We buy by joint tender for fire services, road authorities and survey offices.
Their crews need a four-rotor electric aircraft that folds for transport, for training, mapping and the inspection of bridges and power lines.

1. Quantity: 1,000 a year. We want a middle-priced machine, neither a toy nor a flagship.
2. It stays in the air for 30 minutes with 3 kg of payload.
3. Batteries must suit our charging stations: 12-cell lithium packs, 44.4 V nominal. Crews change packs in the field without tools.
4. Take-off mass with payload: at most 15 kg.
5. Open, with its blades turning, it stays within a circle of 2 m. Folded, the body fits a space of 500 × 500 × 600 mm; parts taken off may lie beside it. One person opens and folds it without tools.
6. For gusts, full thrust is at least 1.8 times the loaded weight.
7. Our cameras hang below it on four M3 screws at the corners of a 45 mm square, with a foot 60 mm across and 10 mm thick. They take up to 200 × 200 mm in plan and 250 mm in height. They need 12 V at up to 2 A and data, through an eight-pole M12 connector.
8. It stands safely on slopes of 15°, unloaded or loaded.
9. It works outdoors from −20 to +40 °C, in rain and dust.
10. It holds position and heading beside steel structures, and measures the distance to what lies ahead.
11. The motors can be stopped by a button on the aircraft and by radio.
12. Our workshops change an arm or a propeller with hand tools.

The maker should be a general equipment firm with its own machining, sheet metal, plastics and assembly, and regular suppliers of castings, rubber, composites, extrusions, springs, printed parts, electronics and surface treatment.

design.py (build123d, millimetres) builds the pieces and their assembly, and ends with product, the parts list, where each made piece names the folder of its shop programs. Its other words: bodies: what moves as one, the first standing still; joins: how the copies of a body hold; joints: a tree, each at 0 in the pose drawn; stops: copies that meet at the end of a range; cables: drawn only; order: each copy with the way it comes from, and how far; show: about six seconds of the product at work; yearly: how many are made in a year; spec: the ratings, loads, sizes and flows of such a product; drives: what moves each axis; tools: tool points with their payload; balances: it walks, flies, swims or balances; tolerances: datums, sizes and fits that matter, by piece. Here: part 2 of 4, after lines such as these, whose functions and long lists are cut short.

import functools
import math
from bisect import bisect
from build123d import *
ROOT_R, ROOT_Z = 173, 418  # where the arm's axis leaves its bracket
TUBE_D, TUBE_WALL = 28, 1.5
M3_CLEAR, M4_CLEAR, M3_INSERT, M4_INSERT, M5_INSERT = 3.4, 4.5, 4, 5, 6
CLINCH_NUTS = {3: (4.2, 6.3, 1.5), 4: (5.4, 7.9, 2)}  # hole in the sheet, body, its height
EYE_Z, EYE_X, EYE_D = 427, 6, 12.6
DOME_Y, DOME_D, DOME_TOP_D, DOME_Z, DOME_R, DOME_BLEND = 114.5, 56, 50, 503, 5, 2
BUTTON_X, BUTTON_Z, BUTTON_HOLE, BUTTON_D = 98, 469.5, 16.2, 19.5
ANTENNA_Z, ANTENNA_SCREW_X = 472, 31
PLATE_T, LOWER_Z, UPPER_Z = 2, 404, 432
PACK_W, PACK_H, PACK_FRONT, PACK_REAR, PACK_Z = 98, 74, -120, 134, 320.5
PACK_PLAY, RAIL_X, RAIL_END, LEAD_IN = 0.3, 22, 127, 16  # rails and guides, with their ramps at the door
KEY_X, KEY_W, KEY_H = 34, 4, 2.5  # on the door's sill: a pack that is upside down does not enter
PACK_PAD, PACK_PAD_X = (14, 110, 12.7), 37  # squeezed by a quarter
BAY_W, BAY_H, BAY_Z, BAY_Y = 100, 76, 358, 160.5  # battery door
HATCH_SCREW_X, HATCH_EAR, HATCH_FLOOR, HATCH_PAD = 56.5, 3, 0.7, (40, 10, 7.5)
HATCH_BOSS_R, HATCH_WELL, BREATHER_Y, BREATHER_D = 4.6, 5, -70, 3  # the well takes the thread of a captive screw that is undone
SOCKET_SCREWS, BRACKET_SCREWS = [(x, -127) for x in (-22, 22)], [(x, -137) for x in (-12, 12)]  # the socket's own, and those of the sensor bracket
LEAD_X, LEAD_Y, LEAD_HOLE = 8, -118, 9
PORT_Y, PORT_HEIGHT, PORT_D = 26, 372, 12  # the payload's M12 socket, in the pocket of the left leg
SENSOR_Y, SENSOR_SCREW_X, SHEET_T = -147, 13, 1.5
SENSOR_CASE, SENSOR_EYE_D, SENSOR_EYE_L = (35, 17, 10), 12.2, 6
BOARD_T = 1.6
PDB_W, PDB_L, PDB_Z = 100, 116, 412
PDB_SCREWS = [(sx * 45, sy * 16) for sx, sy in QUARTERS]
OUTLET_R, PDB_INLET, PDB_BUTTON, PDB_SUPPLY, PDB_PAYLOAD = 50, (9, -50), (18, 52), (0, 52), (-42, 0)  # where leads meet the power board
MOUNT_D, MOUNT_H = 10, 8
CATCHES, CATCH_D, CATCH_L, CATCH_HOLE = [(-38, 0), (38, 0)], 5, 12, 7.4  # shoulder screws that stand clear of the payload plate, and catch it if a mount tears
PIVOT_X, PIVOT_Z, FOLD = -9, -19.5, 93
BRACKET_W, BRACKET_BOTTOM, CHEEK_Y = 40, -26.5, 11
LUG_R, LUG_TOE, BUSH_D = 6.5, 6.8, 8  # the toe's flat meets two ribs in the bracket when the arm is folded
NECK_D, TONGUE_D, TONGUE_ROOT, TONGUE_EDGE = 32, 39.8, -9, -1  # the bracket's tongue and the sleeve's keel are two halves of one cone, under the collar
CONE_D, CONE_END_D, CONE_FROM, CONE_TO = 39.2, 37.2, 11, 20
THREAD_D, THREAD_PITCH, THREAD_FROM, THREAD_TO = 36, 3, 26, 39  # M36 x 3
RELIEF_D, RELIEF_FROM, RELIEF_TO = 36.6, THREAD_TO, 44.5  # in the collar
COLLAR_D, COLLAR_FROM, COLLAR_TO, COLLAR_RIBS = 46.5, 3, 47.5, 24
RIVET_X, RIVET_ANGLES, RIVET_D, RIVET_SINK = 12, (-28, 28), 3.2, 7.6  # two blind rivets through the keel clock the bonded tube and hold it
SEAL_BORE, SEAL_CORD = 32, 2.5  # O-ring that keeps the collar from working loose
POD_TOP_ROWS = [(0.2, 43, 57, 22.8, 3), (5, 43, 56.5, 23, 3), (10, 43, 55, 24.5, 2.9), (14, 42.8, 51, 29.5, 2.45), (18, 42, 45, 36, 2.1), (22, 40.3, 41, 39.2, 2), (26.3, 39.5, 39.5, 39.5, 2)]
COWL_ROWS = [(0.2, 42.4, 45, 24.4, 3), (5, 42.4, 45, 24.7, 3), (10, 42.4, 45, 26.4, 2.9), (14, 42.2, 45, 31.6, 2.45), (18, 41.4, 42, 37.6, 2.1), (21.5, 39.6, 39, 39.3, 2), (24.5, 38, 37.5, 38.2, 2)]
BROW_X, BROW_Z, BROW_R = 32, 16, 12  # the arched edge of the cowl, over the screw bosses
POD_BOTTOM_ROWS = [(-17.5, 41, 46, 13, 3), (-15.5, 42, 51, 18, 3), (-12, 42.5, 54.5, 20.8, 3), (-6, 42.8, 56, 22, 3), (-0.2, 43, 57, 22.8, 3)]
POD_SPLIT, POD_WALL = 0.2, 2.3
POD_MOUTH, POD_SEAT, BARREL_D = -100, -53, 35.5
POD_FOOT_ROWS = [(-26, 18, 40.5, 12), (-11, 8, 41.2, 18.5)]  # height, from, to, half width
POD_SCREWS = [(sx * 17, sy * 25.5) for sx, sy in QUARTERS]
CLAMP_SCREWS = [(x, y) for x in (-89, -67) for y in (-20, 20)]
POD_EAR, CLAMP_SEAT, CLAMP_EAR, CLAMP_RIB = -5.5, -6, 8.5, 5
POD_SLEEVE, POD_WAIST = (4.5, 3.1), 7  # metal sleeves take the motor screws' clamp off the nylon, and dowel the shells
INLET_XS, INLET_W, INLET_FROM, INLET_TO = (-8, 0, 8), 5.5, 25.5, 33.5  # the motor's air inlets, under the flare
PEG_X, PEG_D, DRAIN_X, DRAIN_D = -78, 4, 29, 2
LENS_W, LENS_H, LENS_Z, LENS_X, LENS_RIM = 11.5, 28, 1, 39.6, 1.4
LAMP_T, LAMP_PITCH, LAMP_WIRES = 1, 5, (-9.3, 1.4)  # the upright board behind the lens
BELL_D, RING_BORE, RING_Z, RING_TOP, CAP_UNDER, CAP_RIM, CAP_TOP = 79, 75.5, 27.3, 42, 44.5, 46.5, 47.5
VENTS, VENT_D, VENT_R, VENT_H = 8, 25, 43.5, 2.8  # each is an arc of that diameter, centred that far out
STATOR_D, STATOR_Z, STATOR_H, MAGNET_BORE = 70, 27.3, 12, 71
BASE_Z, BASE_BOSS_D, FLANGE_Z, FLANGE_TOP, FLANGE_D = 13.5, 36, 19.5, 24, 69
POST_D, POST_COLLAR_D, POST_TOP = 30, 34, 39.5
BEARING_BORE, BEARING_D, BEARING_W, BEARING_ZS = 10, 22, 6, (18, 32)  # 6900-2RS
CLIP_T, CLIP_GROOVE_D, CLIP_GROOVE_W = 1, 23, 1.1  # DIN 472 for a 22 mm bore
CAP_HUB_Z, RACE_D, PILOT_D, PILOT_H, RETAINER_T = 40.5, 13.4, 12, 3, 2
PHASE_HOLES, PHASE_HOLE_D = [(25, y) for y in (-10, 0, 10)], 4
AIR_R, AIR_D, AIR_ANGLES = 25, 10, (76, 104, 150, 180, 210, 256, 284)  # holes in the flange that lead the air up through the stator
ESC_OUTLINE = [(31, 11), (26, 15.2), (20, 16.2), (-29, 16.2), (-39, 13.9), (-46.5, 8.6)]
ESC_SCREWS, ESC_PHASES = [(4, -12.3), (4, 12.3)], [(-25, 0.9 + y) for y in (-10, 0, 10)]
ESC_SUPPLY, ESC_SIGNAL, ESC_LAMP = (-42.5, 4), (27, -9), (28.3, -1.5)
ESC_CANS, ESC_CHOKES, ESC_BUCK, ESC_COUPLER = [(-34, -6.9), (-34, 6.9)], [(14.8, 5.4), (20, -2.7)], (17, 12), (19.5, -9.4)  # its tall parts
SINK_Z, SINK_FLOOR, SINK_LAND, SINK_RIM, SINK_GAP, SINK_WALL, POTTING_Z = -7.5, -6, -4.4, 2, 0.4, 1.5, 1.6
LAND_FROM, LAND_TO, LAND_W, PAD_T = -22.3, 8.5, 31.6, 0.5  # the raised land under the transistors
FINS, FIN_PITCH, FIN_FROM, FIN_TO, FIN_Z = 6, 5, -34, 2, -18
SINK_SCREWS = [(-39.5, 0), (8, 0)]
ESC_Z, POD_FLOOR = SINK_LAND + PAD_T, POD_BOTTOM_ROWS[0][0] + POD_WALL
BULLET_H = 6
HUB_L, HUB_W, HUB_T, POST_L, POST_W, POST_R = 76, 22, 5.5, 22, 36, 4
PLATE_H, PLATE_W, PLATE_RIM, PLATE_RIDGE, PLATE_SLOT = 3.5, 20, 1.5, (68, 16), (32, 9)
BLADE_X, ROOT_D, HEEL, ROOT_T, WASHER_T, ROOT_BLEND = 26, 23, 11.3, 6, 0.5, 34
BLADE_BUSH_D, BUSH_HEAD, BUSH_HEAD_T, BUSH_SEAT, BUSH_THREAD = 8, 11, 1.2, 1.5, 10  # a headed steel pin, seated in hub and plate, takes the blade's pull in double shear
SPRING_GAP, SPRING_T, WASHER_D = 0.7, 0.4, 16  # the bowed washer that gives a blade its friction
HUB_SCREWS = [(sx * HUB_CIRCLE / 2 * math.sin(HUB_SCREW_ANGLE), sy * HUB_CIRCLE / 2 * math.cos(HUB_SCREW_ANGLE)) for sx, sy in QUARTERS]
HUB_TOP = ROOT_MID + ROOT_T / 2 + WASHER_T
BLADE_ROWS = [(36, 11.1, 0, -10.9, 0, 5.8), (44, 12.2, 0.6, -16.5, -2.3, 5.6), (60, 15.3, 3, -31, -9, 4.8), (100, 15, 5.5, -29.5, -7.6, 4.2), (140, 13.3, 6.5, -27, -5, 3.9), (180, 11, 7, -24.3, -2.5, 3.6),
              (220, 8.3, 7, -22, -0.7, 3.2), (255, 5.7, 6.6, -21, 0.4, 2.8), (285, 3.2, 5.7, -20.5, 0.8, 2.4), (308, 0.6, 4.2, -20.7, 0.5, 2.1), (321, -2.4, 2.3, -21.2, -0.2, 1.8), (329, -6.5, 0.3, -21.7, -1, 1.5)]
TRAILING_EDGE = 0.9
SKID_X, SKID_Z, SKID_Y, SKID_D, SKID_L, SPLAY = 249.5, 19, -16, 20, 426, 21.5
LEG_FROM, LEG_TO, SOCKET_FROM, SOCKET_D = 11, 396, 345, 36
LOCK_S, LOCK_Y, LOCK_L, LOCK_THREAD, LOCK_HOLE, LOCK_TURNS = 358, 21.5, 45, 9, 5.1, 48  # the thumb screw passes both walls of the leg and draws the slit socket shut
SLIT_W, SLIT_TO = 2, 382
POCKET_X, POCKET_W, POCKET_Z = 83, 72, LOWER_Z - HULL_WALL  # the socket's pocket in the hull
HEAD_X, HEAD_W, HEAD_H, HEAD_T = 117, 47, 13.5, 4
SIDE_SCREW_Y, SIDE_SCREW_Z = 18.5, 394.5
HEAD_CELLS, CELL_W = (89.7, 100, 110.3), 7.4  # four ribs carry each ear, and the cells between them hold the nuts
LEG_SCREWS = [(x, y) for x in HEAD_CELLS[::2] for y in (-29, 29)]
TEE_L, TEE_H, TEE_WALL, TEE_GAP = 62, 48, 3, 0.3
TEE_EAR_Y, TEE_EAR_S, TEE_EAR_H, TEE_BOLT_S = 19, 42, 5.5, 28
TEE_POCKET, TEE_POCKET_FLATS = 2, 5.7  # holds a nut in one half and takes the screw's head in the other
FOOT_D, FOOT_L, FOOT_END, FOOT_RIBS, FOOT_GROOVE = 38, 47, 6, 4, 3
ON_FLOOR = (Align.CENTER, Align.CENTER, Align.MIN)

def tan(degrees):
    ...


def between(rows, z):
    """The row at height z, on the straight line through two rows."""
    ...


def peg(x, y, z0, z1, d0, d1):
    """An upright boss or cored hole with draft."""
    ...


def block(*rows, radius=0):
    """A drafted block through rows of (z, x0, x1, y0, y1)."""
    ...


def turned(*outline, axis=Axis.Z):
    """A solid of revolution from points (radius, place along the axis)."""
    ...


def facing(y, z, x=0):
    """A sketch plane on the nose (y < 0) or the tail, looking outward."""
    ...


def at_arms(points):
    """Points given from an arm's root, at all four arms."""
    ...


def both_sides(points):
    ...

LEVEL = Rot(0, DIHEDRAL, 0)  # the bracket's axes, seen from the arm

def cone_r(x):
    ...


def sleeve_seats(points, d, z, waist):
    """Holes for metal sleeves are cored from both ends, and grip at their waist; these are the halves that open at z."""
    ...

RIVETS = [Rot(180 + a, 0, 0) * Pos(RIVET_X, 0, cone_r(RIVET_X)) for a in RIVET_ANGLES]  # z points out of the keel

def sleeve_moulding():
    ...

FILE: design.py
@functools.cache
def make_arm_sleeve():
    with BuildPart() as part:
        add(sleeve_moulding())
        with Locations(LEVEL * facing(CHEEK_Y, PIVOT_Z, PIVOT_X).location):
            Hole(BUSH_D / 2)  # reamed for the bush
        with Locations(*RIVETS):
            add(turned((0, -7), (RIVET_D / 2 + 0.05, -7), (RIVET_D / 2 + 0.05, (RIVET_D + 0.1 - RIVET_SINK) / 2), (RIVET_SINK / 2 + 1, 1), (0, 1)), mode=Mode.SUBTRACT)
    return part.part


LIP_R = NECK_D / 2 + 0.6
COLLAR_CONE = [(0, COLLAR_FROM), (cone_r(COLLAR_FROM) + 0.3, COLLAR_FROM), (cone_r(COLLAR_FROM + 0.5), COLLAR_FROM + 0.5), (cone_r(CONE_TO + 3), CONE_TO + 3), (THREAD_D / 2 + 0.2, THREAD_FROM)]
COLLAR_LIP = [(LIP_R, RELIEF_TO), (LIP_R + 0.1, COLLAR_TO), (0, COLLAR_TO)]


@functools.cache
def collar_blank():
    r, band = COLLAR_D / 2, COLLAR_FROM + 3.5
    flute = block((band, r - 1.1, r + 2, -1.2, 1.2), (COLLAR_TO, r - 1.75, r + 2, -1.8, 1.8))
    with BuildPart() as part:
        add(peg(0, 0, COLLAR_FROM, COLLAR_TO, COLLAR_D, COLLAR_D - 1.1))
        fillet(part.edges().sort_by(Axis.Z)[-1], 4.5)
        with PolarLocations(0, COLLAR_RIBS):
            add(flute, mode=Mode.SUBTRACT)
    return part.part


@functools.cache
def make_collar():
    thread, relief = THREAD_D / 2, RELIEF_D / 2
    with BuildPart() as part:
        add(collar_blank())
        add(turned(*COLLAR_CONE, (thread, THREAD_FROM), (thread, RELIEF_FROM), (relief, RELIEF_FROM), (relief, RELIEF_TO), *COLLAR_LIP), mode=Mode.SUBTRACT)
    return part.part


def make_spacer(outside, bore, length, edge=0.3):
    """A turned bush or washer with broken edges."""
    with BuildPart() as part:
        Cylinder(outside / 2, length, align=ON_FLOOR)
        Cylinder(bore / 2, length, align=ON_FLOOR, mode=Mode.SUBTRACT)
        if length > 1:
            chamfer(part.edges().filter_by(GeomType.CIRCLE).group_by(SortBy.RADIUS)[-1], edge)
    return part.part


HINGE_BUSH = (BUSH_D - 0.08, 5.1, 2 * CHEEK_Y - 0.05)
BEARING_SPACER = (BEARING_D - 0.1, 19, BEARING_ZS[1] - BEARING_ZS[0] - BEARING_W)
INNER_SPACER = (BEARING_SPACER[1] - 0.6, BEARING_BORE + 0.2, BEARING_SPACER[2])  # its rim keeps it within 0.3 of the axis until the shaft is in
INNER_EDGE = (INNER_SPACER[0] - RACE_D) / 2
RETAINER = (RACE_D, 4.2, RETAINER_T)


def make_hinge_bush():
    return make_spacer(*HINGE_BUSH)


def make_bearing_spacer():
    return make_spacer(*BEARING_SPACER)


def make_inner_spacer():
    return make_spacer(*INNER_SPACER, INNER_EDGE)


def make_retainer():
    return make_spacer(*RETAINER)


def make_tube(d, length, holes):
    """Roll-wrapped carbon tube along z; holes: place, diameter, direction, and whether it passes both walls."""
    with BuildPart() as part:
        Cylinder(d / 2, length, align=ON_FLOOR)
        Cylinder(d / 2 - TUBE_WALL, length, align=ON_FLOOR, mode=Mode.SUBTRACT)
        for z, size, way, through in holes:
            with BuildSketch(Plane((0, 0, z), z_dir=way)):
                Circle(size / 2)
            extrude(amount=d, both=through, mode=Mode.SUBTRACT)
    return part.part


# ---------------------------------------------------------------- pod
def pod_section(z, nose, tail, half, n):
    """An egg-shaped outline; n = 2 is an ellipse, 3 is fuller."""
    points = []
    for k in range(24):
        c, s = math.cos(k * math.pi / 12), math.sin(k * math.pi / 12)
        reach = (abs(c) ** n + abs(s) ** n) ** (-1 / n)
        points.append(((nose if c > 0 else tail) * c * reach, half * s * reach, z))
    return Wire([Edge.make_spline(points[12:] + points[:12], periodic=True, parameters=list(range(25)))])


def pod_loft(rows):
    return Solid.make_loft([pod_section(*row) for row in rows])


def barrel(side):
    """Half of the tube clamp, with a rib on each side of each pair of screws; side 1 is the upper."""
    r, outline = BARREL_D / 2, []
    for x in [x + s * CLAMP_RIB for x, _ in CLAMP_SCREWS[::2] for s in (-1, 1)]:
        outline += [(r, x - 2), (r + 1, x - 1.1), (r + 1, x + 1.1), (r, x + 2)]
    whole = turned((0, POD_MOUTH), (TUBE_D / 2, POD_MOUTH), (r - 0.6, POD_MOUTH), (r, POD_MOUTH + 1), *outline, (r, -48), (r - 2, -25), (0, -25), axis=Axis.X)
    with BuildPart() as part:
        add(whole)
        split(bisect_by=Plane.XY.offset(side * POD_SPLIT), keep=Keep.TOP if side > 0 else Keep.BOTTOM)
    return part.part


def ear(x, y, z0, z1, d, reach):
    """A screw boss that spreads toward the wall it stands on, with draft away from z0."""
    way = -math.copysign(1, y)
    with BuildPart() as part:
        for z, r in ((z0, d / 2), (z1, d / 2 - abs(z1 - z0) * tan(1))):
            with BuildSketch(Plane((x, y, z))):
                with BuildLine():
                    c, s = r * math.cos(math.radians(10)), -way * r * math.sin(math.radians(10))
                    ThreePointArc((-c, s), (0, -way * r), (c, s))
                    Polyline((c, s), (c + reach * tan(10), s + way * reach), (-c - reach * tan(10), s + way * reach), (-c, s))
                make_face()
        loft(ruled=True)
    return part.part


def tube_seat():
    """The clamp's bore for the 28 mm tube, and the way for the leads."""
    r = TUBE_D / 2
    return turned((0, POD_MOUTH - 1), (r + 1, POD_MOUTH - 1), (r, POD_MOUTH + 0.8), (r, POD_SEAT + 0.5), (r - 2, POD_SEAT + 0.6), (r - 2, -40), (0, -40), axis=Axis.X)


def lens_window():
    """Window and groove for the lens and the lamp board behind it."""
    with BuildPart() as part:
        with BuildSketch(Plane.YZ.offset(LENS_X - 4)):
            with Locations((0, LENS_Z)):
                SlotOverall(LENS_H + 0.3, LENS_W + 0.3, rotation=90)
        extrude(amount=11)
        with BuildSketch(Plane.YZ.offset(LENS_X - LAMP_T - 0.1)):
            with Locations((0, LENS_Z)):
                SlotOverall(LENS_H + 2.7, LENS_W + 2.7, rotation=90)
        extrude(amount=LAMP_T + LENS_RIM + 0.2)
    return part.part


def lens_seat(z0, z1):
    """What is left standing in a shell's hollow to hold the lens."""
    return block((z0, LENS_X - LAMP_T - 0.9, 45, -9, 9), (z1, LENS_X - LAMP_T - 1.2, 45, -9.4, 9.4))


POD_ROOM_ROWS = [(-1, 40.7, 54.5, 20.6, 3), (6, 40.5, 53.8, 20.4, 3), (13, 40.2, 49.5, 20.1, 3), (17, 39.6, 43.5, 19.7, 3), (20, 38, 39, 19, 2.8)]
POD_BOWL_ROWS = [(8, 44, 52, 18, 2.9), (11.5, 44, 52, 22.4, 2.8), (14.5, 44, 52, 26, 2.5), (18, 44, 52, 32.8, 2.35), (22, 44, 52, 37.8, 2.3), (28, 44, 52, 43, 2.3)]


def pod_bowl(more=0):
    """The hollow that takes the motor."""
    with BuildPart() as part:
        add(pod_loft([(z, nose, tail, half + more, n) for z, nose, tail, half, n in POD_BOWL_ROWS]))
        add(peg(0, 0, 7, 29, BELL_D - 4.8 + 2 * more, BELL_D - 4 + 2 * more), mode=Mode.INTERSECT)
    return part.part


def pod_cowl():
    """The nose and the flare stand proud of the flanks, along an arched edge."""
    with BuildPart() as part:
        add(pod_loft(COWL_ROWS))
        with BuildSketch(Plane.XZ) as arch:
            Polygon((-60, -5), (BROW_X + 2, -5), (BROW_X, BROW_Z), (-60, BROW_Z), align=None)
            fillet(arch.vertices().sort_by_distance((BROW_X, BROW_Z, 0))[0], BROW_R)
        extrude(amount=50, both=True, mode=Mode.SUBTRACT)
    return part.part


def pod_inlets():
    """The bell draws its cooling air through these."""
    rows = [(9, 0), (FLANGE_TOP, 0.25)]
    return [block(*[(z, x - INLET_W / 2 - d, x + INLET_W / 2 + d, *sorted((s * (INLET_FROM - d), s * (INLET_TO + d)))) for z, d in rows], radius=1.2) for x in INLET_XS for s in (-1, 1)]


def fin_window():
    """The heat sink's fins stand out through the pod's floor, and rain drains there."""
    half = FINS * FIN_PITCH / 2
    return block((FIN_Z - 1, FIN_FROM - 1, FIN_TO + 1, -half, half), (-12, FIN_FROM - 1.1, FIN_TO + 1.1, -half - 0.1, half + 0.1), radius=1.5)


@functools.cache
def make_pod_top():
    with BuildPart() as hollow:
        add(pod_loft(POD_ROOM_ROWS))
        add(lens_seat(-2, 22), mode=Mode.SUBTRACT)
    with BuildPart() as part:
        add(pod_loft(POD_TOP_ROWS))
        add(pod_cowl())
        add(barrel(1))
        add([ear(*p, POD_SPLIT, FLANGE_Z - 2.5, 8.4, 6) for p in POD_SCREWS] + [ear(*p, POD_SPLIT, CLAMP_EAR, 8.4, 6) for p in CLAMP_SCREWS])
        add(hollow.part, mode=Mode.SUBTRACT)
        add(pod_bowl(), mode=Mode.SUBTRACT)
        add([peg(*p, 8, FLANGE_Z, 8, 7.6) for p in POD_SCREWS])  # seats of the motor base
        add([tube_seat(), lens_window(), *pod_inlets()], mode=Mode.SUBTRACT)
        add([seat for z in (0, FLANGE_Z) for seat in sleeve_seats(POD_SCREWS, POD_SLEEVE[0], z, POD_WAIST)] + [peg(*p, 0, 7, M3_INSERT, M3_INSERT) for p in CLAMP_SCREWS], mode=Mode.SUBTRACT)
    return part.part


def pod_foot(inset):
    rows = [between(POD_FOOT_ROWS, z) for z in (POD_FOOT_ROWS[0][0] + inset, POD_FOOT_ROWS[1][0] + inset / 2)]
    with BuildPart() as part:
        for z, start, end, half in rows:
            with BuildSketch(Plane(((start + end) / 2 + inset / 8, 0, z))):
                RectangleRounded(end - start - 2.25 * inset, 2 * half - 2.4 * inset, half * 0.85 - inset)
        loft(ruled=True)
        fillet(part.edges().group_by(Axis.Z)[0], 3 - inset)
    return part.part


def pod_bottom_room(inset):
    """The hollow of the lower shell."""
    low = POD_BOTTOM_ROWS[0][0] + inset
    rise = (0.6 - low) / (POD_BOTTOM_ROWS[-1][0] - POD_BOTTOM_ROWS[0][0])
    return [pod_loft([(low + (z - POD_BOTTOM_ROWS[0][0]) * rise, nose - inset, tail - inset, half - inset, n) for z, nose, tail, half, n in POD_BOTTOM_ROWS]), pod_foot(inset)]


@functools.cache
def make_pod_bottom():
    with BuildPart() as hollow:
        add(pod_bottom_room(POD_WALL))
        add(lens_seat(2, -26), mode=Mode.SUBTRACT)
    with BuildPart() as part:
        add(pod_loft(POD_BOTTOM_ROWS))
        add(pod_foot(0))
        add(barrel(-1))
        add([ear(*p, -POD_SPLIT, POD_EAR, 8.4, 6) for p in POD_SCREWS] + [ear(*p, -POD_SPLIT, CLAMP_SEAT, 8.4, 6) for p in CLAMP_SCREWS])
        add(hollow.part, mode=Mode.SUBTRACT)
        add([peg(*p, CLAMP_SEAT, -20, 5.9, 6.3) for p in CLAMP_SCREWS], mode=Mode.SUBTRACT)
        add([tube_seat(), lens_window(), fin_window()], mode=Mode.SUBTRACT)
        add(peg(PEG_X, 0, -TUBE_D / 2 - 1, -TUBE_D / 2 + 2, PEG_D, PEG_D - 0.3))  # clocks the pod on its tube
        add([peg(*p, -POD_SPLIT, POD_SPLIT, 7.6, 7.6) for p in POD_SCREWS])  # the shells meet here, and stay apart at the clamp
        add([peg(*p, POD_EAR, POD_SPLIT, POD_SLEEVE[0] + 0.2, POD_SLEEVE[0] + 0.2) for p in POD_SCREWS] + [peg(*p, CLAMP_SEAT, POD_SPLIT, M3_CLEAR, M3_CLEAR) for p in CLAMP_SCREWS], mode=Mode.SUBTRACT)
        add([peg(*p, FIN_Z, POD_FLOOR + 1, M3_CLEAR, M3_CLEAR) for p in SINK_SCREWS], mode=Mode.SUBTRACT)
        add(peg(DRAIN_X, 0, POD_FOOT_ROWS[0][0], POD_FOOT_ROWS[1][0], DRAIN_D, DRAIN_D), mode=Mode.SUBTRACT)  # drain
    return part.part


@functools.cache
def make_lens():
    """Diffuser of the position lamp; z points outward."""
    with BuildPart() as part:
        with BuildSketch():
            SlotOverall(LENS_H + 2.4, LENS_W + 2.4)
        extrude(amount=LENS_RIM, taper=1)
        with BuildSketch(Plane.XY.offset(LENS_RIM)):
            SlotOverall(LENS_H, LENS_W)
        extrude(amount=2.6, taper=2)
        fillet(part.edges().group_by(Axis.Z)[-1], 1.2)
        with BuildSketch():
            SlotOverall(LENS_H - 4, LENS_W - 4)
        extrude(amount=2.2, taper=3, mode=Mode.SUBTRACT)
    return part.part


# ---------------------------------------------------------------- motor
BEARING_TOP = BEARING_ZS[1] + BEARING_W
CLIP_Z = BEARING_ZS[0] - CLIP_T
LIP_D, SPIGOT_Z, SKIRT_D, CAP_HUB_D, CAP_LAND_D = 19, STATOR_Z + STATOR_H, 71, 36, 40
SPIGOT_D = RING_BORE + 0.08  # an unbroken band, pressed into the ring with retaining compound; both are held to JS6, so that it grips in frost too
SHAFT_THREAD, CAP_BORE, CAP_SEAT_D = 8.5, 10.5, 10.53  # the journals pass the cap's bore without touching it
SHAFT_D, SEAT_D = BEARING_BORE - 0.006, BEARING_D - 0.01  # g5 and M7 for 6900-2RS C3: only the outer rings are tight, and the bell lifts off once the retainer is out
SHAFT_FOOT = BEARING_ZS[0] + 0.5  # short of the retainer, which so clamps the inner rings and their spacer against the cap


def make_motor_base():
    """A flange with holes for the cooling air, and the post for bearings and stator."""
    bore, groove, post = SEAT_D / 2, CLIP_GROOVE_D / 2, POST_D / 2 - 0.02
    with BuildPart() as part:
        add(turned((bore + 0.4, BASE_Z), (BASE_BOSS_D / 2, BASE_Z), (BASE_BOSS_D / 2, FLANGE_Z), (FLANGE_D / 2, FLANGE_Z), (FLANGE_D / 2, FLANGE_TOP), (POST_COLLAR_D / 2, FLANGE_TOP),
                   (POST_COLLAR_D / 2, STATOR_Z), (post, STATOR_Z), (post, POST_TOP - 0.5), (post - 0.5, POST_TOP), (LIP_D / 2, POST_TOP), (LIP_D / 2, BEARING_TOP), (bore, BEARING_TOP),
                   (bore, BEARING_ZS[0]), (groove, BEARING_ZS[0]), (groove, BEARING_ZS[0] - CLIP_GROOVE_W), (bore, BEARING_ZS[0] - CLIP_GROOVE_W), (bore, BASE_Z + 0.4)))
        with Locations(*[(*p, FLANGE_TOP) for p in POD_SCREWS]):
            Hole(1.5)
        with Locations(*[(*p, FLANGE_TOP) for p in PHASE_HOLES]):
            Hole(PHASE_HOLE_D / 2)
        with Locations(*[Rot(0, 0, a) * Pos(AIR_R, 0, FLANGE_TOP) for a in AIR_ANGLES]):
            Hole(AIR_D / 2)
    return part.part


def make_bell_cap():
    """Top of the outrunner; its posts carry the ring and pump cooling air."""
    r, spigot, bore = BELL_D / 2, SPIGOT_D / 2, CAP_BORE / 2
    with BuildPart() as part:
        add(turned((bore, CAP_TOP - 0.2), (bore + 0.2, CAP_TOP), (CAP_LAND_D / 2, CAP_TOP), (r - 0.5, CAP_RIM), (r, CAP_RIM - 0.5), (r, RING_TOP), (spigot, RING_TOP), (spigot, SPIGOT_Z + 0.4), (spigot - 0.3, SPIGOT_Z + 0.1),
                   (SKIRT_D / 2, SPIGOT_Z + 0.1), (SKIRT_D / 2, CAP_UNDER), (CAP_HUB_D / 2, CAP_UNDER), (CAP_HUB_D / 2, CAP_HUB_Z), (RACE_D / 2, CAP_HUB_Z), (RACE_D / 2, BEARING_TOP), (bore, BEARING_TOP)))
        with BuildSketch(Plane.XY.offset(CAP_UNDER)):
            with PolarLocations(VENT_R, VENTS):
                Circle(VENT_D / 2)
        extrude(amount=-VENT_H, mode=Mode.SUBTRACT)
        with Locations(*[(*p, CAP_TOP) for p in HUB_SCREWS]):
            Hole(1.5)
    return part.part


def make_rotor_ring():
    r, bore = BELL_D / 2, RING_BORE / 2
    with BuildPart() as part:
        add(turned((bore, RING_Z), (r - 0.3, RING_Z), (r, RING_Z + 0.3), (r, RING_TOP - 0.3), (r - 0.3, RING_TOP), (bore + 0.3, RING_TOP), (bore, RING_TOP - 0.3)))
    return part.part


def make_shaft():
    """Its head holds the bell against thrust and centres the hub."""
    r, seat, head, top = SHAFT_D / 2, CAP_SEAT_D / 2, PILOT_D / 2 - 0.03, CAP_TOP + PILOT_H
    with BuildPart() as part:
        add(turned((0, top), (head - 0.4, top), (head, top - 0.4), (head, CAP_TOP), (seat, CAP_TOP), (seat, BEARING_TOP + 1), (r, BEARING_TOP + 0.5), (r, SHAFT_FOOT + 0.8), (r - 0.7, SHAFT_FOOT), (2, SHAFT_FOOT),
                   (2, SHAFT_FOOT + SHAFT_THREAD), (1.65, SHAFT_FOOT + SHAFT_THREAD), (1.65, SHAFT_FOOT + SHAFT_THREAD + 2), (0, SHAFT_FOOT + SHAFT_THREAD + 3)))
    return part.part


# ---------------------------------------------------------------- propeller
HUB_SEAT, HUB_BLEND = 6.5, 2.8  # depth of the hub under its screws' heads
BLADE_PIVOTS, BUSH_L = [(-BLADE_X, 0), (BLADE_X, 0)], HUB_TOP - CAP_TOP + BUSH_SEAT
BUSH_FIT, SEAT_FIT = BLADE_BUSH_D + 0.025, BLADE_BUSH_D + 0.05  # the bush is pressed into the hub and slips into the plate


def hub_outline(blend=HUB_BLEND):
    with BuildSketch() as sketch:
        SlotOverall(HUB_L, HUB_W)
        RectangleRounded(POST_L, POST_W, POST_R)
        if blend:
            fillet([v for v in sketch.vertices() if abs(abs(v.X) - POST_L / 2) + abs(abs(v.Y) - HUB_W / 2) < 1e-6], blend)
    return sketch.sketch


def make_hub():
    outline = hub_outline()
    with BuildPart() as part:
        extrude(outline, HUB_T)
        with BuildSketch():
            RectangleRounded(POST_L, POST_W, POST_R)
        extrude(amount=HUB_TOP - CAP_TOP)
        with Locations((0, 0, HUB_TOP - CAP_TOP)):
            Hole(PILOT_D / 2)
            with Locations(*HUB_SCREWS):
                CounterBoreHole(M3_CLEAR / 2, 3, HUB_TOP - CAP_TOP - HUB_SEAT)
        with Locations(Rot(180, 0, 0)):
            with Locations(*BLADE_PIVOTS):
                CounterBoreHole(BLADE_BUSH_D / 2, BUSH_HEAD / 2 + 0.2, BUSH_HEAD_T + 0.1)
    return part.part


def make_hub_plate():
    """Ties the tops of both bushes together, so that the blades' pulls cancel in it."""
    with BuildPart() as part:
        with BuildSketch():
            SlotOverall(HUB_L, PLATE_W)
        extrude(amount=PLATE_RIM)
        with BuildSketch():
            SlotOverall(*PLATE_RIDGE)
        extrude(amount=PLATE_H)
        with BuildSketch():
            SlotOverall(*PLATE_SLOT)
        extrude(amount=PLATE_H, mode=Mode.SUBTRACT)
        with Locations(Rot(180, 0, 0)):
            with Locations(*BLADE_PIVOTS):
                CounterBoreHole(M4_CLEAR / 2, SEAT_FIT / 2, BUSH_SEAT)
    return part.part


def make_blade_bush():
    """Its origin lies in the hub's underside. The blade screw goes into its end and carries no shear."""
    r, head, low, seat = BUSH_FIT / 2, BUSH_HEAD / 2, 0.1, BUSH_HEAD_T + 0.1
    with BuildPart() as part:
        add(turned((1.65, low), (head - 0.3, low), (head, low + 0.3), (head, seat), (r, seat), (r, BUSH_L - 0.3), (r - 0.3, BUSH_L), (2, BUSH_L), (2, BUSH_L - BUSH_THREAD), (1.65, BUSH_L - BUSH_THREAD)))
    return part.part


def blade_sections(count=40):
    """Rows at even steps, on curves that pass through the given ones and never overshoot them."""
    rows, radii = BLADE_ROWS, [row[0] for row in BLADE_ROWS]
    rates = [[(v - u) / (b[0] - a[0]) for u, v in zip(a, b)] for a, b in zip(rows, rows[1:])]
    slopes = [rates[0], *([2 * p * q / (p + q) if p * q > 0 else 0 for p, q in zip(a, b)] for a, b in zip(rates, rates[1:])), rates[-1]]
    for i in range(count):
        r = radii[0] + (radii[-1] - radii[0]) * i / (count - 1)
        k = min(bisect(radii, r), len(rows) - 1) - 1
        h = radii[k + 1] - radii[k]
        t = (r - radii[k]) / h
        yield [(1 + 2 * t) * (1 - t) ** 2 * a + t * (1 - t) ** 2 * h * p + t * t * (3 - 2 * t) * b + t * t * (t - 1) * h * q for a, b, p, q in zip(rows[k], rows[k + 1], slopes[k], slopes[k + 1])]


def camber(row, s):
    """The point of the mean line that lies s of the chord behind the leading edge, seen from the pivot."""
    r, lead_y, lead_z, trail_y, trail_z, _ = row
    bow = 0.035 * (lead_y - trail_y) * min(1, max(0, r - BLADE_ROWS[0][0]) / 25)
    return Vector(r - BLADE_X, lead_y + (trail_y - lead_y) * s, lead_z + (trail_z - lead_z) * s + 4 * bow * s * (1 - s))


def aerofoil(row):
    """A cambered section with a round nose and a small land at its trailing edge; toward the root it fills out to the lug's section."""
    stations, full = (0.03, 0.12, 0.3, 0.55, 0.8, 1), max(0, 1 - (row[0] - BLADE_ROWS[0][0]) / ROOT_BLEND) ** 2
    wing = lambda s: (row[5] - TRAILING_EDGE * 0.6) * 1.3 * math.sqrt(s) * (1 - s) + TRAILING_EDGE / 2 * s**0.25
    lug = lambda s: row[5] / 2 * math.sqrt(1 - (1 - s) ** 12)
    half = lambda s: Vector(0, 0, full * lug(s) + (1 - full) * wing(s))
    points = [camber(row, s) + half(s) for s in reversed(stations)] + [camber(row, 0)] + [camber(row, s) - half(s) for s in stations]
    steps = [-math.sqrt(s) for s in reversed(stations)] + [0] + [math.sqrt(s) for s in stations]
    return Wire([Edge.make_spline(points, parameters=steps), Edge.make_line(points[-1], points[0])])


@functools.cache
def make_blade_ccw():
    """Its origin is the pivot; it points along x and leads with +y."""
    with BuildPart() as part:
        with BuildSketch():
            Circle(ROOT_D / 2)
            Rectangle(BLADE_ROWS[0][0] - BLADE_X + 0.5, ROOT_D, align=(Align.MIN, Align.CENTER))
            split(bisect_by=Plane.YZ.offset(-HEEL))  # flat for the gate
        extrude(amount=ROOT_T / 2, both=True)
        add(Solid.make_loft([aerofoil(row) for row in blade_sections()]))
        Hole(BLADE_BUSH_D / 2 + 0.1)
    return part.part


@functools.cache
def make_blade_cw():
    with BuildPart() as part:
        add(make_blade_ccw().mirror(Plane.XZ))
    return part.part


# ---------------------------------------------------------------- landing gear
LEG = Pos(SKID_X, 0, SKID_Z) * Rot(0, -SPLAY, 0)  # z runs up the right leg


UPRIGHT = LEG.inverse()  # the fuselage's axes, seen from the leg


def socket_bore():
    """Takes the 28 mm leg between four ribs; its inboard wall is slit."""
    r = TUBE_D / 2
    rib = block((SOCKET_FROM, r + 0.7, r + 2, -1.2, 1.2), (SOCKET_FROM + 2, r + 0.05, r + 2, -1.2, 1.2), (LEG_TO, r + 0.05, r + 2, -1.7, 1.7))
    with BuildPart() as part:
        add(turned((0, SOCKET_FROM - 1), (r + 1.9, SOCKET_FROM - 1), (r + 0.65, SOCKET_FROM + 0.5), (r + 0.15, LEG_TO), (0, LEG_TO)))
        with PolarLocations(0, 4, 45):
            add(rib, mode=Mode.SUBTRACT)
        add(block((SOCKET_FROM - 1, -SOCKET_D / 2 - 2, 0, -SLIT_W / 2 - 0.35, SLIT_W / 2 + 0.35), (SLIT_TO, -SOCKET_D / 2 - 2, 0, -SLIT_W / 2, SLIT_W / 2)))
    return part.part


def socket_hollow():
    """Cores the head from above."""
    return peg(0, 0, LEG_TO + 3, LEG_TO + 30, TUBE_D - 2, TUBE_D - 1)


@functools.cache
def socket_moulding():
    half, low, reach = HEAD_W / 2, POCKET_Z - HEAD_H, POCKET_W / 2 - 1
    with BuildPart() as head:
        with BuildSketch(Plane.YZ.offset(POCKET_X - 0.1)):
            Polygon((0, POCKET_Z), (0, low - 0.5), (half, low), (reach, POCKET_Z - HEAD_T - 1), (reach, POCKET_Z), align=None)
            mirror(about=Plane.YZ)
        extrude(amount=HEAD_X - POCKET_X + 0.1)
        for side in (-1, 1):
            for high, end in ((6.4, 8), (HEAD_H, half + 0.5)):
                with BuildSketch(facing(side * reach, POCKET_Z - HEAD_T)):
                    with Locations(*[(-side * x, -high / 2) for x in HEAD_CELLS]):
                        Rectangle(CELL_W, high)
                extrude(amount=end - reach, taper=0.6, mode=Mode.SUBTRACT)
    with BuildPart() as part:
        add(peg(0, 0, SOCKET_FROM, LEG_TO + 6, SOCKET_D, SOCKET_D))
        add(peg(0, 0, LEG_TO + 6, LEG_TO + 25, SOCKET_D - 4, SOCKET_D - 4))
        with BuildSketch(Plane.XZ):
            with Locations((0, LOCK_S)):
                Circle(6.2)
        extrude(amount=LOCK_Y, both=True, taper=1)
        add(UPRIGHT * head.part)
        add(UPRIGHT * block((300, POCKET_X - (POCKET_Z - 300) * tan(0.6), 170, -40, 40), (POCKET_Z, POCKET_X, 170, -40, 40)), mode=Mode.INTERSECT)
        add([socket_bore(), socket_hollow()], mode=Mode.SUBTRACT)
        for y, d in ((-LOCK_Y, LOCK_HOLE), (LOCK_Y, M5_INSERT)):
            with Locations(facing(y, LOCK_S)):
                Hole(d / 2, LOCK_Y)
    return part.part


@functools.cache
def make_leg_socket():
    """In the leg's axes; the holes of its head are drilled."""
    with BuildPart() as holes:
        with BuildSketch(Plane.YZ.offset(POCKET_X - 1)):
            with Locations((-SIDE_SCREW_Y, SIDE_SCREW_Z), (SIDE_SCREW_Y, SIDE_SCREW_Z)):
                Circle(M4_CLEAR / 2)
        extrude(amount=HEAD_X - POCKET_X + 2)
        add([peg(*p, POCKET_Z - 6, POCKET_Z + 1, M4_CLEAR, M4_CLEAR) for p in LEG_SCREWS])
    with BuildPart() as part:
        add(socket_moulding())
        add(UPRIGHT * holes.part, mode=Mode.SUBTRACT)
    return part.part


TEE_BOLTS = [(-TEE_EAR_Y, TEE_EAR_S, TEE_EAR_H), (TEE_EAR_Y, TEE_EAR_S, TEE_EAR_H), (0, TEE_BOLT_S, TUBE_D / 2 + TEE_WALL + 0.5), (0, 0, SKID_D / 2 + TEE_WALL + 2)]  # along the skid, up the leg, height of the seat


def tee_seats():
    """Seats for the 20 mm skid and the 28 mm leg."""
    skid = turned((0, -40), (SKID_D / 2, -40), (SKID_D / 2, 40), (0, 40), axis=Axis.X)
    leg = turned((0, 0), (SKID_D / 2 - 2, 0), (TUBE_D / 2 - 1.5, LEG_FROM - 0.1), (TUBE_D / 2, LEG_FROM), (TUBE_D / 2, TEE_H + 5), (0, TEE_H + 5)).rotate(Axis.X, -90)
    return [skid, leg]

@functools.cache
def make_tee_half():
    """x runs along the skid and y up the leg; two halves close on both tubes."""
    skid, leg = SKID_D / 2 + TEE_WALL, TUBE_D / 2 + TEE_WALL
    with BuildPart() as part:
        add(turned((0, -40), (skid, -40), (skid, 40), (0, 40), axis=Axis.X))
        add(turned((0, -3), (skid - 4, -3), (leg, LEG_FROM - 1), (leg, TEE_H + 5), (0, TEE_H + 5)).rotate(Axis.X, -90))
        add([ear(s, y, 0, TEE_EAR_H + TEE_POCKET, 9.4, 6).rotate(Axis.Z, -90) for s, y in ((-TEE_EAR_S, -TEE_EAR_Y), (-TEE_EAR_S, TEE_EAR_Y))])
        add([peg(x, y, 8, top, 8.2, 7.6) for x, y, top in TEE_BOLTS[2:]])
        add(block((TEE_GAP, -TEE_L / 2, TEE_L / 2, -20, TEE_H), (20, -TEE_L / 2 + 0.4, TEE_L / 2 - 0.4, -20, TEE_H - 0.4)), mode=Mode.INTERSECT)
        add(tee_seats(), mode=Mode.SUBTRACT)
        with BuildSketch(Plane.XY.offset(TEE_EAR_H)):
            with Locations((-TEE_EAR_Y, TEE_EAR_S), (TEE_EAR_Y, TEE_EAR_S)):
                RegularPolygon(TEE_POCKET_FLATS / 2, 6, major_radius=False, rotation=30)
        extrude(amount=TEE_POCKET + 1, taper=-1, mode=Mode.SUBTRACT)
        with Locations(*TEE_BOLTS):
            Hole(M3_CLEAR / 2)
    return part.part


def foot_bore():
    """Stretched over the 20 mm skid; the hole in its end lets the air out."""
    return turned((0, FOOT_END - FOOT_L), (SKID_D / 2 + 0.8, FOOT_END - FOOT_L), (SKID_D / 2 - 0.2, FOOT_END - FOOT_L + 1.5), (SKID_D / 2 - 0.2, 0), (2.5, 0), (2.5, FOOT_END), (0, FOOT_END))


@functools.cache
def make_foot():
    r, start = FOOT_D / 2, FOOT_END - FOOT_L
    pitch = (FOOT_L - 2 + FOOT_GROOVE) / FOOT_RIBS
    with BuildPart() as part:
        with BuildSketch(Plane.XZ) as section:
            Polygon((0, start), (r, start), (r, FOOT_END - 2), (4, FOOT_END), (0, FOOT_END), align=None)
            with Locations(*[(r, start + k * pitch - FOOT_GROOVE / 2) for k in range(1, FOOT_RIBS)]):
                Rectangle(2 * FOOT_GROOVE, FOOT_GROOVE, mode=Mode.SUBTRACT)
            fillet([v for v in section.vertices() if v.X > r - 0.1], 1.8)
        revolve(axis=Axis.Z)
        add(foot_bore(), mode=Mode.SUBTRACT)
    return part.part


# ---------------------------------------------------------------- circuit boards
ESC_HOLE, PDB_HOLE, PDB_R = 2.7, 3.2, 4
PLUG_W, PLUG_T, PLUG_H, PLUG_PITCH = 16, 8.2, 16, 7.2  # XT60


def esc_outline(z=0, more=0):
    """The controller board's outline, or one that lies further out."""
    with BuildSketch() as sketch:
        Polygon(*ESC_OUTLINE, *[(x, -y) for x, y in reversed(ESC_OUTLINE)], align=None)
        if more:
            offset(amount=more, kind=Kind.INTERSECTION)
    return Pos(0, 0, z) * sketch.sketch


@functools.cache
def make_controller_board():
    outline = esc_outline()
    with BuildPart() as part:
        with BuildSketch():
            add(outline)
            for d, points in ((ESC_HOLE, ESC_SCREWS), (2.15, ESC_PHASES), (3, [(ESC_SUPPLY[0], s * ESC_SUPPLY[1]) for s in (-1, 1)])):
                with Locations(*points):
                    Circle(d / 2, mode=Mode.SUBTRACT)
        extrude(amount=BOARD_T)
    return part.part


def make_lamp_board():
    """It lies on the lens's rim, and its three lamps stand in the lens's hollow."""
    with BuildPart() as part:
        with BuildSketch():
            SlotOverall(LENS_H + 2.4, LENS_W + 2.4)
        extrude(amount=LAMP_T)
    return part.part


def make_power_board():
    with BuildPart() as part:
        with BuildSketch():
            RectangleRounded(PDB_W, PDB_L, PDB_R)
            for d, points in ((PDB_HOLE, PDB_SCREWS), (4.4, both_sides([PDB_INLET])), (4.5, at_arms([(OUTLET_R - ROOT_R, s * PLUG_PITCH / 2) for s in (-1, 1)]))):
                with Locations(*points):
                    Circle(d / 2, mode=Mode.SUBTRACT)
        extrude(amount=BOARD_T)
    return part.part


def make_thermal_pad():
    """Adhesive on both faces: it bonds the board to the heat sink's land."""
    with BuildPart() as part:
        with BuildSketch():
            with Locations(((LAND_FROM + LAND_TO) / 2, 0)):
                Rectangle(LAND_TO - LAND_FROM, LAND_W)
            with Locations(*ESC_SCREWS):
                Circle(1.5, mode=Mode.SUBTRACT)
        extrude(amount=PAD_T)
    return part.part


def sink_room(top):
    """The hollow of the heat sink, up to a height."""
    sections = [esc_outline(z, SINK_GAP + (z - ESC_Z) * tan(3)) for z in (SINK_FLOOR, top)]
    with BuildPart() as part:
        loft(sections, ruled=True)
        add(block((SINK_FLOOR, LAND_FROM - 0.3, LAND_TO + 0.3, -20, 20), (SINK_LAND, LAND_FROM, LAND_TO, -20, 20)), mode=Mode.SUBTRACT)
    return part.part


@functools.cache
def sink_casting():
    sections = [esc_outline(z, SINK_GAP + SINK_WALL + (z - ESC_Z) * tan(1.5)) for z in (SINK_Z, SINK_RIM)]
    fin = block((SINK_Z, FIN_FROM, FIN_TO, -1, 1), (FIN_Z, FIN_FROM + 0.4, FIN_TO - 0.4, -0.6, 0.6))
    room = sink_room(SINK_RIM)
    with BuildPart() as part:
        loft(sections, ruled=True)
        with GridLocations(0, FIN_PITCH, 1, FINS):
            add(fin)
        add([peg(*p, SINK_Z, POD_FLOOR, 7, 6.4) for p in SINK_SCREWS] + [peg(*p, SINK_Z, SINK_LAND - 5, 6, 5.7) for p in ESC_SCREWS])
        add(room, mode=Mode.SUBTRACT)
    return part.part


SINK_THREAD = 6.5


@functools.cache
def make_heat_sink():
    """A die-cast tray; the controller's 5 W leave by its fins, in the propeller's wash and away from the stator."""
    with BuildPart() as part:
        add(sink_casting())
        with Locations(*[(*p, SINK_LAND) for p in ESC_SCREWS]):
            Hole(1.25, 5.5)
        with Locations(*[(*p, POD_FLOOR) for p in SINK_SCREWS]):
            add(turned((0, 0), (1.5, 0), (1.5, SINK_THREAD), (1.25, SINK_THREAD), (1.25, SINK_THREAD + 0.8), (0, SINK_THREAD + 1.55)), mode=Mode.SUBTRACT)
    return part.part


def make_potting():
    """Silicone, poured over the board and its parts."""
    room, board, top = sink_room(POTTING_Z), esc_outline(ESC_Z), ESC_Z + BOARD_T
    with BuildPart() as part:
        add(room)
        extrude(board, BOARD_T, mode=Mode.SUBTRACT)
        add(block(*[(z, LAND_FROM, LAND_TO, -LAND_W / 2, LAND_W / 2) for z in (SINK_LAND, ESC_Z)]), mode=Mode.SUBTRACT)
        add([peg(*p, top, top + 2.5, 4.5, 4.5) for p in ESC_SCREWS] + [peg(*p, top, POTTING_Z, 4.6, 4.6) for p in ESC_PHASES], mode=Mode.SUBTRACT)
        with BuildSketch(Plane.XY.offset(top)):
            with Locations(*ESC_CANS):
                Circle(5)
            for p, side in zip(ESC_CHOKES, (6, 4)):
                with Locations(p):
                    Rectangle(side, side)
        extrude(amount=POTTING_Z - top, mode=Mode.SUBTRACT)
        for p, size in ((ESC_BUCK, (3.9, 4.9, 1.75)), (ESC_COUPLER, (4.6, 2.6, 2.2))):
            with Locations((*p, top)):
                Box(*size, align=ON_FLOOR, mode=Mode.SUBTRACT)
    return part.part


# ---------------------------------------------------------------- standard parts
CAP_HEADS = {2.5: (4.5, 2), 3: (5.5, 2.5), 4: (7, 3)}  # ISO 4762: head, key
BUTTON_HEADS = {3: (5.7, 1.65, 2), 4: (7.6, 2.2, 2.5), 5: (9.5, 2.75, 3)}  # ISO 7380: head, its height, key
LOCK_NUTS = {3: (5.5, 2.4, 4), 4: (7, 3.2, 5)}  # ISO 10511: across flats, hexagon's height, whole height


def screw(d, length, head, key):
    """A shank along -z under a head that is given by its outline."""
    top = head[-1][1]
    with BuildPart() as part:
        add(turned((0, -length), (0.4 * d, -length), (d / 2, 0.1 * d - length), (d / 2, 0), *head, (0, top)))
        with BuildSketch(Plane.XY.offset(top)):
            RegularPolygon(key / 2, 6, major_radius=False)
        extrude(amount=-0.55 * top, mode=Mode.SUBTRACT)
    return part.part


@functools.cache
def make_cap_screw(d, length):
    head, key = CAP_HEADS[d]
    return screw(d, length, [(head / 2, 0), (head / 2, 0.9 * d), (head / 2 - 0.1 * d, d)], key)


@functools.cache
def make_button_screw(d, length):
    head, high, key = BUTTON_HEADS[d]
    return screw(d, length, [(head / 2, 0), (head / 2, 0.15 * high), (0.45 * head, 0.45 * high), (0.34 * head, 0.8 * high), (0.22 * head, high)], key)


def make_tapping_screw():
    with BuildPart() as part:
        add(turned((0, -9.5), (0.3, -9.5), (1.45, -7.2), (1.45, 0), (2.75, 0), (2.75, 1.4), (1.8, 2.4), (0, 2.4)))
    return part.part


def thumb_screw(shank, collar, neck, knob, high):
    """A knurled knob as in DIN 464, on a shank that is given by its outline."""
    with BuildPart() as part:
        add(turned(*shank, (collar / 2, 0), (collar / 2, neck), (knob / 2, neck), (knob / 2, high - 0.5), (knob / 2 - 0.5, high), (0, high)))
    return part.part


CAPTIVE_FROM, CAPTIVE_L, KEEPER_L = HATCH_EAR + HATCH_WELL, 12.5, 2.5


def make_thumb_screw():
    """Captive: it is turned through a threaded bush in the hatch's ear, in which its relieved shank then runs free."""
    return thumb_screw([(0, -CAPTIVE_L), (1.6, -CAPTIVE_L), (2, 0.4 - CAPTIVE_L), (2, -CAPTIVE_FROM), (1.5, -CAPTIVE_FROM), (1.5, 0)], 8, 6, 16, 9.5)


def make_lock_screw():
    return thumb_screw([(0, -LOCK_L), (2, -LOCK_L), (2.5, 0.5 - LOCK_L), (2.5, 0)], 10, 7.5, 20, 11.5)


def make_lock_insert():
    with BuildPart() as part:
        add(turned((2.5, -6), (M5_INSERT / 2, -6), (M5_INSERT / 2, 0), (4.5, 0), (4.5, 1), (2.5, 1)))
    return part.part


def make_catch_screw():
    """A shoulder screw; its origin is the shoulder's face."""
    with BuildPart() as part:
        add(turned((0, -6), (1.6, -6), (2, -5.6), (2, 0), (CATCH_D / 2, 0), (CATCH_D / 2, CATCH_L), (4.5, CATCH_L), (4.5, CATCH_L + 3.6), (4.1, CATCH_L + 4), (0, CATCH_L + 4)))
        with BuildSketch(Plane.XY.offset(CATCH_L + 4)):
            RegularPolygon(1.25, 6, major_radius=False)
        extrude(amount=-2.4, mode=Mode.SUBTRACT)
    return part.part


def make_blind_rivet():
    """As set: the head lies sunk under the keel's face, and the tail is bulged inside the tube."""
    r, top, tail = RIVET_D / 2, -0.9, TUBE_D / 2 - TUBE_WALL - 0.22 - cone_r(RIVET_X)
    with BuildPart() as part:
        add(turned((0.9, top), (RIVET_SINK / 2 + top, top), (r, r - RIVET_SINK / 2), (r, tail), (2.3, tail), (2.3, tail - 1.2), (r, tail - 2.2), (0.9, tail - 2.2)))
    return part.part


@functools.cache
def make_lock_nut(d):
    flats, high, whole = LOCK_NUTS[d]
    with BuildPart() as part:
        with BuildSketch():
            RegularPolygon(flats / 2, 6, major_radius=False)
        extrude(amount=high)
        add(peg(0, 0, high, whole, 0.94 * flats, 0.8 * flats))
        Hole(d / 2)
    return part.part


@functools.cache
def make_ring(outside, bore, z0, z1):
    """Inserts, standoffs, washers, ring nuts and the rings of a bearing."""
    with BuildPart() as part:
        add(turned((bore / 2, z0), (outside / 2, z0), (outside / 2, z1), (bore / 2, z1)))
    return part.part


@functools.cache
def make_clinch_nut(d):
    shank, body, high = CLINCH_NUTS[d]
    with BuildPart() as part:
        add(turned((d / 2, -0.9), (shank / 2, -0.9), (shank / 2, 0), (body / 2, 0), (body / 2, high), (d / 2, high)))
    return part.part


def make_circlip():
    with BuildPart() as part:
        with BuildSketch():
            Circle(CLIP_GROOVE_D / 2)
            with Locations((0.5, 0)):
                Circle(9.3, mode=Mode.SUBTRACT)
            with Locations((10, 0)):
                Rectangle(6, 5, mode=Mode.SUBTRACT)
        extrude(amount=CLIP_T)
    return part.part


def make_spring_washer():
    """A bowed washer as it sits, crown up, drawn 0.1 into the washer that it presses."""
    r, rise = WASHER_D / 2, SPRING_GAP + 0.1 - SPRING_T
    with BuildPart() as part:
        with BuildSketch(Plane.XZ):
            with BuildLine():
                for z in (0, SPRING_T):
                    ThreePointArc((-r - 0.1, z), (0, z + rise), (r + 0.1, z))
                for x in (-r - 0.1, r + 0.1):
                    Line((x, 0), (x, SPRING_T))
            make_face()
        extrude(amount=WASHER_D, both=True)
        add(make_ring(WASHER_D, BLADE_BUSH_D + 0.4, -1, 2), mode=Mode.INTERSECT)
    return part.part


def make_o_ring():
    with BuildPart() as part:
        Torus((SEAL_BORE + SEAL_CORD) / 2, SEAL_CORD / 2)
    return part.part


@functools.cache
def make_grommet(bore, hole, wall):
    r, rim, lip = hole / 2, 0.7 * hole, 0.15 * hole
    with BuildPart() as part:
        add(turned((bore / 2, -lip), (rim, -lip), (rim, 0), (r, 0), (r, wall), (rim, wall), (rim, wall + lip), (bore / 2, wall + lip)))
    return part.part


def make_rubber_mount():
    """An M3 stud below, an M3 hole above; the gel mount has the same sizes."""
    with BuildPart() as part:
        add(turned((0, -6), (1.5, -6), (1.5, 0), (MOUNT_D / 2, 0), (MOUNT_D / 2, MOUNT_H), (1.5, MOUNT_H), (1.5, MOUNT_H - 4), (0, MOUNT_H - 4)))
    return part.part


# ---------------------------------------------------------------- bought units
SLOTS, POLES, YOKE_D, TOOTH_W, COIL_FROM, COIL_TO, COIL_W, COIL_END = 24, 28, 44, 3, 23, 33, 5.6, 2.5
FLIGHT_CASE, RECEIVER_CASE, RADIO_CASE = (54, 40, 15), (56, 36, 13), (56, 34, 12)
BUTTON_L, BLADE_CONTACT, SOCKET_GAP = 20, (1.5, 14, 12), 2


def make_stator_core():
    with BuildPart() as part:
        with BuildSketch():
            Circle(STATOR_D / 2)
            Circle(COIL_TO + 0.5, mode=Mode.SUBTRACT)
            with PolarLocations(STATOR_D / 2, SLOTS, 180 / SLOTS):
                Rectangle(5, 1.8, mode=Mode.SUBTRACT)
            with PolarLocations((YOKE_D + STATOR_D) / 4 - 0.7, SLOTS):
                Rectangle((STATOR_D - YOKE_D) / 2, TOOTH_W)
            Circle(YOKE_D / 2)
            Circle(POST_D / 2 + 0.01, mode=Mode.SUBTRACT)
        extrude(amount=STATOR_H)
    return part.part


def make_stator_winding():
    """The coils, and the ring of wire that links them."""
    with BuildPart() as coil:
        with BuildSketch(Plane((COIL_FROM, 0, STATOR_H / 2), x_dir=(0, 1, 0), z_dir=(1, 0, 0))):
            RectangleRounded(COIL_W, STATOR_H + 2 * COIL_END, COIL_END)
            Rectangle(TOOTH_W, STATOR_H, mode=Mode.SUBTRACT)
        extrude(amount=COIL_TO - COIL_FROM)
    link = make_ring(2 * COIL_FROM + 10, 2 * COIL_FROM + 2, 0.2 - COIL_END, -0.6)
    with BuildPart() as part:
        with PolarLocations(0, SLOTS):
            add(coil.part)
        add(link)
    return part.part


def make_magnets():
    with BuildPart() as part:
        with BuildSketch():
            Circle(RING_BORE / 2 - 0.03)
            Circle(MAGNET_BORE / 2, mode=Mode.SUBTRACT)
            with PolarLocations(MAGNET_BORE / 2, POLES):
                Rectangle(3, 1, mode=Mode.SUBTRACT)
        extrude(amount=STATOR_H)
    return part.part


def make_case(width, length, height):
    """A boxed unit of avionics, with a row of keyed sockets in each side."""
    with BuildPart() as part:
        Box(width, length, height, align=ON_FLOOR)
        fillet(part.edges().filter_by(Axis.Z), 3)
        chamfer(part.edges().group_by(Axis.Z)[-1], 1)
        with Locations((0, 0, height / 2)):
            with GridLocations(14, length, 3, 2):
                Box(10, 3, 4.5, mode=Mode.SUBTRACT)
            with GridLocations(width, 12, 2, 2):
                Box(3, 10, 4.5, mode=Mode.SUBTRACT)
    return part.part


def make_battery():
    """Its origin is the middle of the front end's lower edge."""
    length, grip = PACK_REAR - PACK_FRONT, BAY_Y - 6.3 - PACK_REAR
    with BuildPart() as part:
        Box(PACK_W, length, PACK_H, align=(Align.CENTER, Align.MIN, Align.MIN))
        fillet(part.edges().filter_by(Axis.Y), 4)
        chamfer(part.faces().sort_by(Axis.Y)[0].edges(), 1.5)
        with Locations((KEY_X, 0, 0)):  # groove for the door's key
            Box(KEY_W + 3, 2 * length, 2 * KEY_H + 2, mode=Mode.SUBTRACT)
        with BuildSketch(Plane((0, length, PACK_H / 2 - 5))):
            RectangleRounded(84, 2 * grip, 5)
            with Locations((0, grip / 2 - 2)):
                Rectangle(68, grip - 4, mode=Mode.SUBTRACT)
        extrude(amount=10)
        with Locations((-LEAD_X, 0, PACK_H - 11), (LEAD_X, 0, PACK_H - 11)):
            Box(BLADE_CONTACT[0], 2 * BLADE_CONTACT[1] + 1, BLADE_CONTACT[2] + 1, mode=Mode.SUBTRACT)
        with BuildSketch(Plane.XZ.shift_origin((0, 0, PACK_H - 11))):  # funnels that lead the floating blades in
            with GridLocations(2 * LEAD_X, 0, 2, 1):
                Rectangle(BLADE_CONTACT[0] + 3, BLADE_CONTACT[2] + 4)
        extrude(amount=-2.5, taper=30, mode=Mode.SUBTRACT)
    return part.part


def make_battery_socket():
    """Its origin lies over the front of the pack, which bears on the hull's stops."""
    with BuildPart() as part:
        with Locations((0, -SOCKET_GAP)):
            Box(52, 20, 30, align=(Align.CENTER, Align.MAX, Align.MAX))
            Box(34, 12, 7, align=(Align.CENTER, Align.MIN, Align.MAX))
        with Locations((-LEAD_X, LEAD_Y - PACK_FRONT), (LEAD_X, LEAD_Y - PACK_FRONT)):
            Hole(6.6, 1.6)
        with Locations(*[(x, -SOCKET_GAP, PACK_Z + PACK_H - 11 - LOWER_Z) for x in (-LEAD_X, LEAD_X)]):
            Box(*BLADE_CONTACT, align=(Align.CENTER, Align.MIN, Align.CENTER))
        with Locations(*[(x, y - PACK_FRONT) for x, y in SOCKET_SCREWS + BRACKET_SCREWS]):
            Hole(1.5, 9)
    return part.part


@functools.cache
def make_strip(width, length, height):
    with BuildPart() as part:
        Box(width, length, height, align=ON_FLOOR)
    return part.part


def make_pack_pad():
    """Its slip film faces the pack, and its end toward the door is skived."""
    width, length, height = PACK_PAD
    with BuildPart() as part:
        add(block((0, -width / 2, width / 2, -length / 2, length / 2), (height - 5, -width / 2, width / 2, -length / 2, length / 2), (height, -width / 2, width / 2, LEAD_IN - length / 2, length / 2)))
    return part.part


def make_payload_socket():
    """M12 panel socket as in IEC 61076-2-101, with its flange on z = 0."""
    with BuildPart() as part:
        add(turned((0, -12), (PORT_D / 2, -12), (PORT_D / 2, 0), (7.5, 0), (7.5, 3), (7, 3), (7, 11), (6, 11), (6, 4), (4.1, 4), (4.1, 10.5), (0, 10.5)))
    return part.part


def make_phase_socket():
    """For a 3.5 mm bullet; its tail is soldered into the board."""
    with BuildPart() as part:
        add(turned((0, -1.5), (1.05, -1.5), (1.05, 0), (2.3, 0), (2.3, BULLET_H), (1.75, BULLET_H), (1.75, 0.7), (0, 0.7)))
    return part.part


def make_phase_plug():
    with BuildPart() as part:
        add(turned((0, -5), (1.4, -5), (1.75, -4.5), (1.75, 0), (2.3, 0), (2.3, 2.6), (0, 2.6)))
    return part.part


def make_breather():
    """A membrane that lets the barometer read the air outside."""
    with BuildPart() as part:
        Cylinder(5, 0.3, align=ON_FLOOR)
    return part.part


def make_rangefinder():
    """Its origin is the middle of its back; it looks along z."""
    front = SENSOR_CASE[2] + SENSOR_EYE_L
    with BuildPart() as part:
        Box(*SENSOR_CASE, align=ON_FLOOR)
        with BuildSketch(Plane.XY.offset(SENSOR_CASE[2])):
            with GridLocations(2 * EYE_X, 0, 2, 1):
                Circle(SENSOR_EYE_D / 2)
        extrude(amount=SENSOR_EYE_L)
        add([peg(x, 0, front - 1, front, 8, 9.6) for x in (-EYE_X, EYE_X)] + [peg(x, 0, 0, 6, 3, 3) for x in (-SENSOR_SCREW_X, SENSOR_SCREW_X)], mode=Mode.SUBTRACT)
    return part.part


def make_antenna():
    with BuildPart() as part:
        with BuildSketch():
            Circle(23)
            SlotCenterToCenter(2 * ANTENNA_SCREW_X, 10)
            with GridLocations(2 * ANTENNA_SCREW_X, 0, 2, 1):
                Circle(1.6, mode=Mode.SUBTRACT)
        extrude(amount=-1.5)
        add(peg(0, 0, 0, DOME_Z - ANTENNA_Z - 6, 43, 40))
    return part.part


def make_push_button():
    """16 mm panel switch."""
    with BuildPart() as part:
        add(turned((0, -BUTTON_L), (6.5, -BUTTON_L), (6.5, -12), (8, -12), (8, 0), (BUTTON_D / 2, 0), (BUTTON_D / 2, 1.4), (8, 2.6), (6.6, 2.6), (6.4, 2), (6.2, 3), (0, 3.4)))
    return part.part


def plug_outline(inset):
    """The XT60's keyed outline."""
    w, t = PLUG_W / 2 - inset, PLUG_T / 2 - inset
    with BuildSketch() as sketch:
        Polygon((t, -w), (t, w - 2.2), (t - 2.2, w), (2.2 - t, w), (-t, w - 2.2), (-t, -w), align=None)
    return sketch.sketch


def make_power_socket():
    body, nose = plug_outline(0), plug_outline(0.9)
    with BuildPart() as part:
        extrude(body, PLUG_H / 2)
        extrude(nose, PLUG_H - 0.3)
        add([peg(0, s * PLUG_PITCH / 2, -3, 0, 4.3, 4.3) for s in (-1, 1)])
    return part.part


def make_power_plug():
    body, mouth = plug_outline(0), plug_outline(0.92)
    with BuildPart() as part:
        extrude(body, PLUG_H)
        extrude(mouth, PLUG_H / 2, mode=Mode.SUBTRACT)
    return part.part
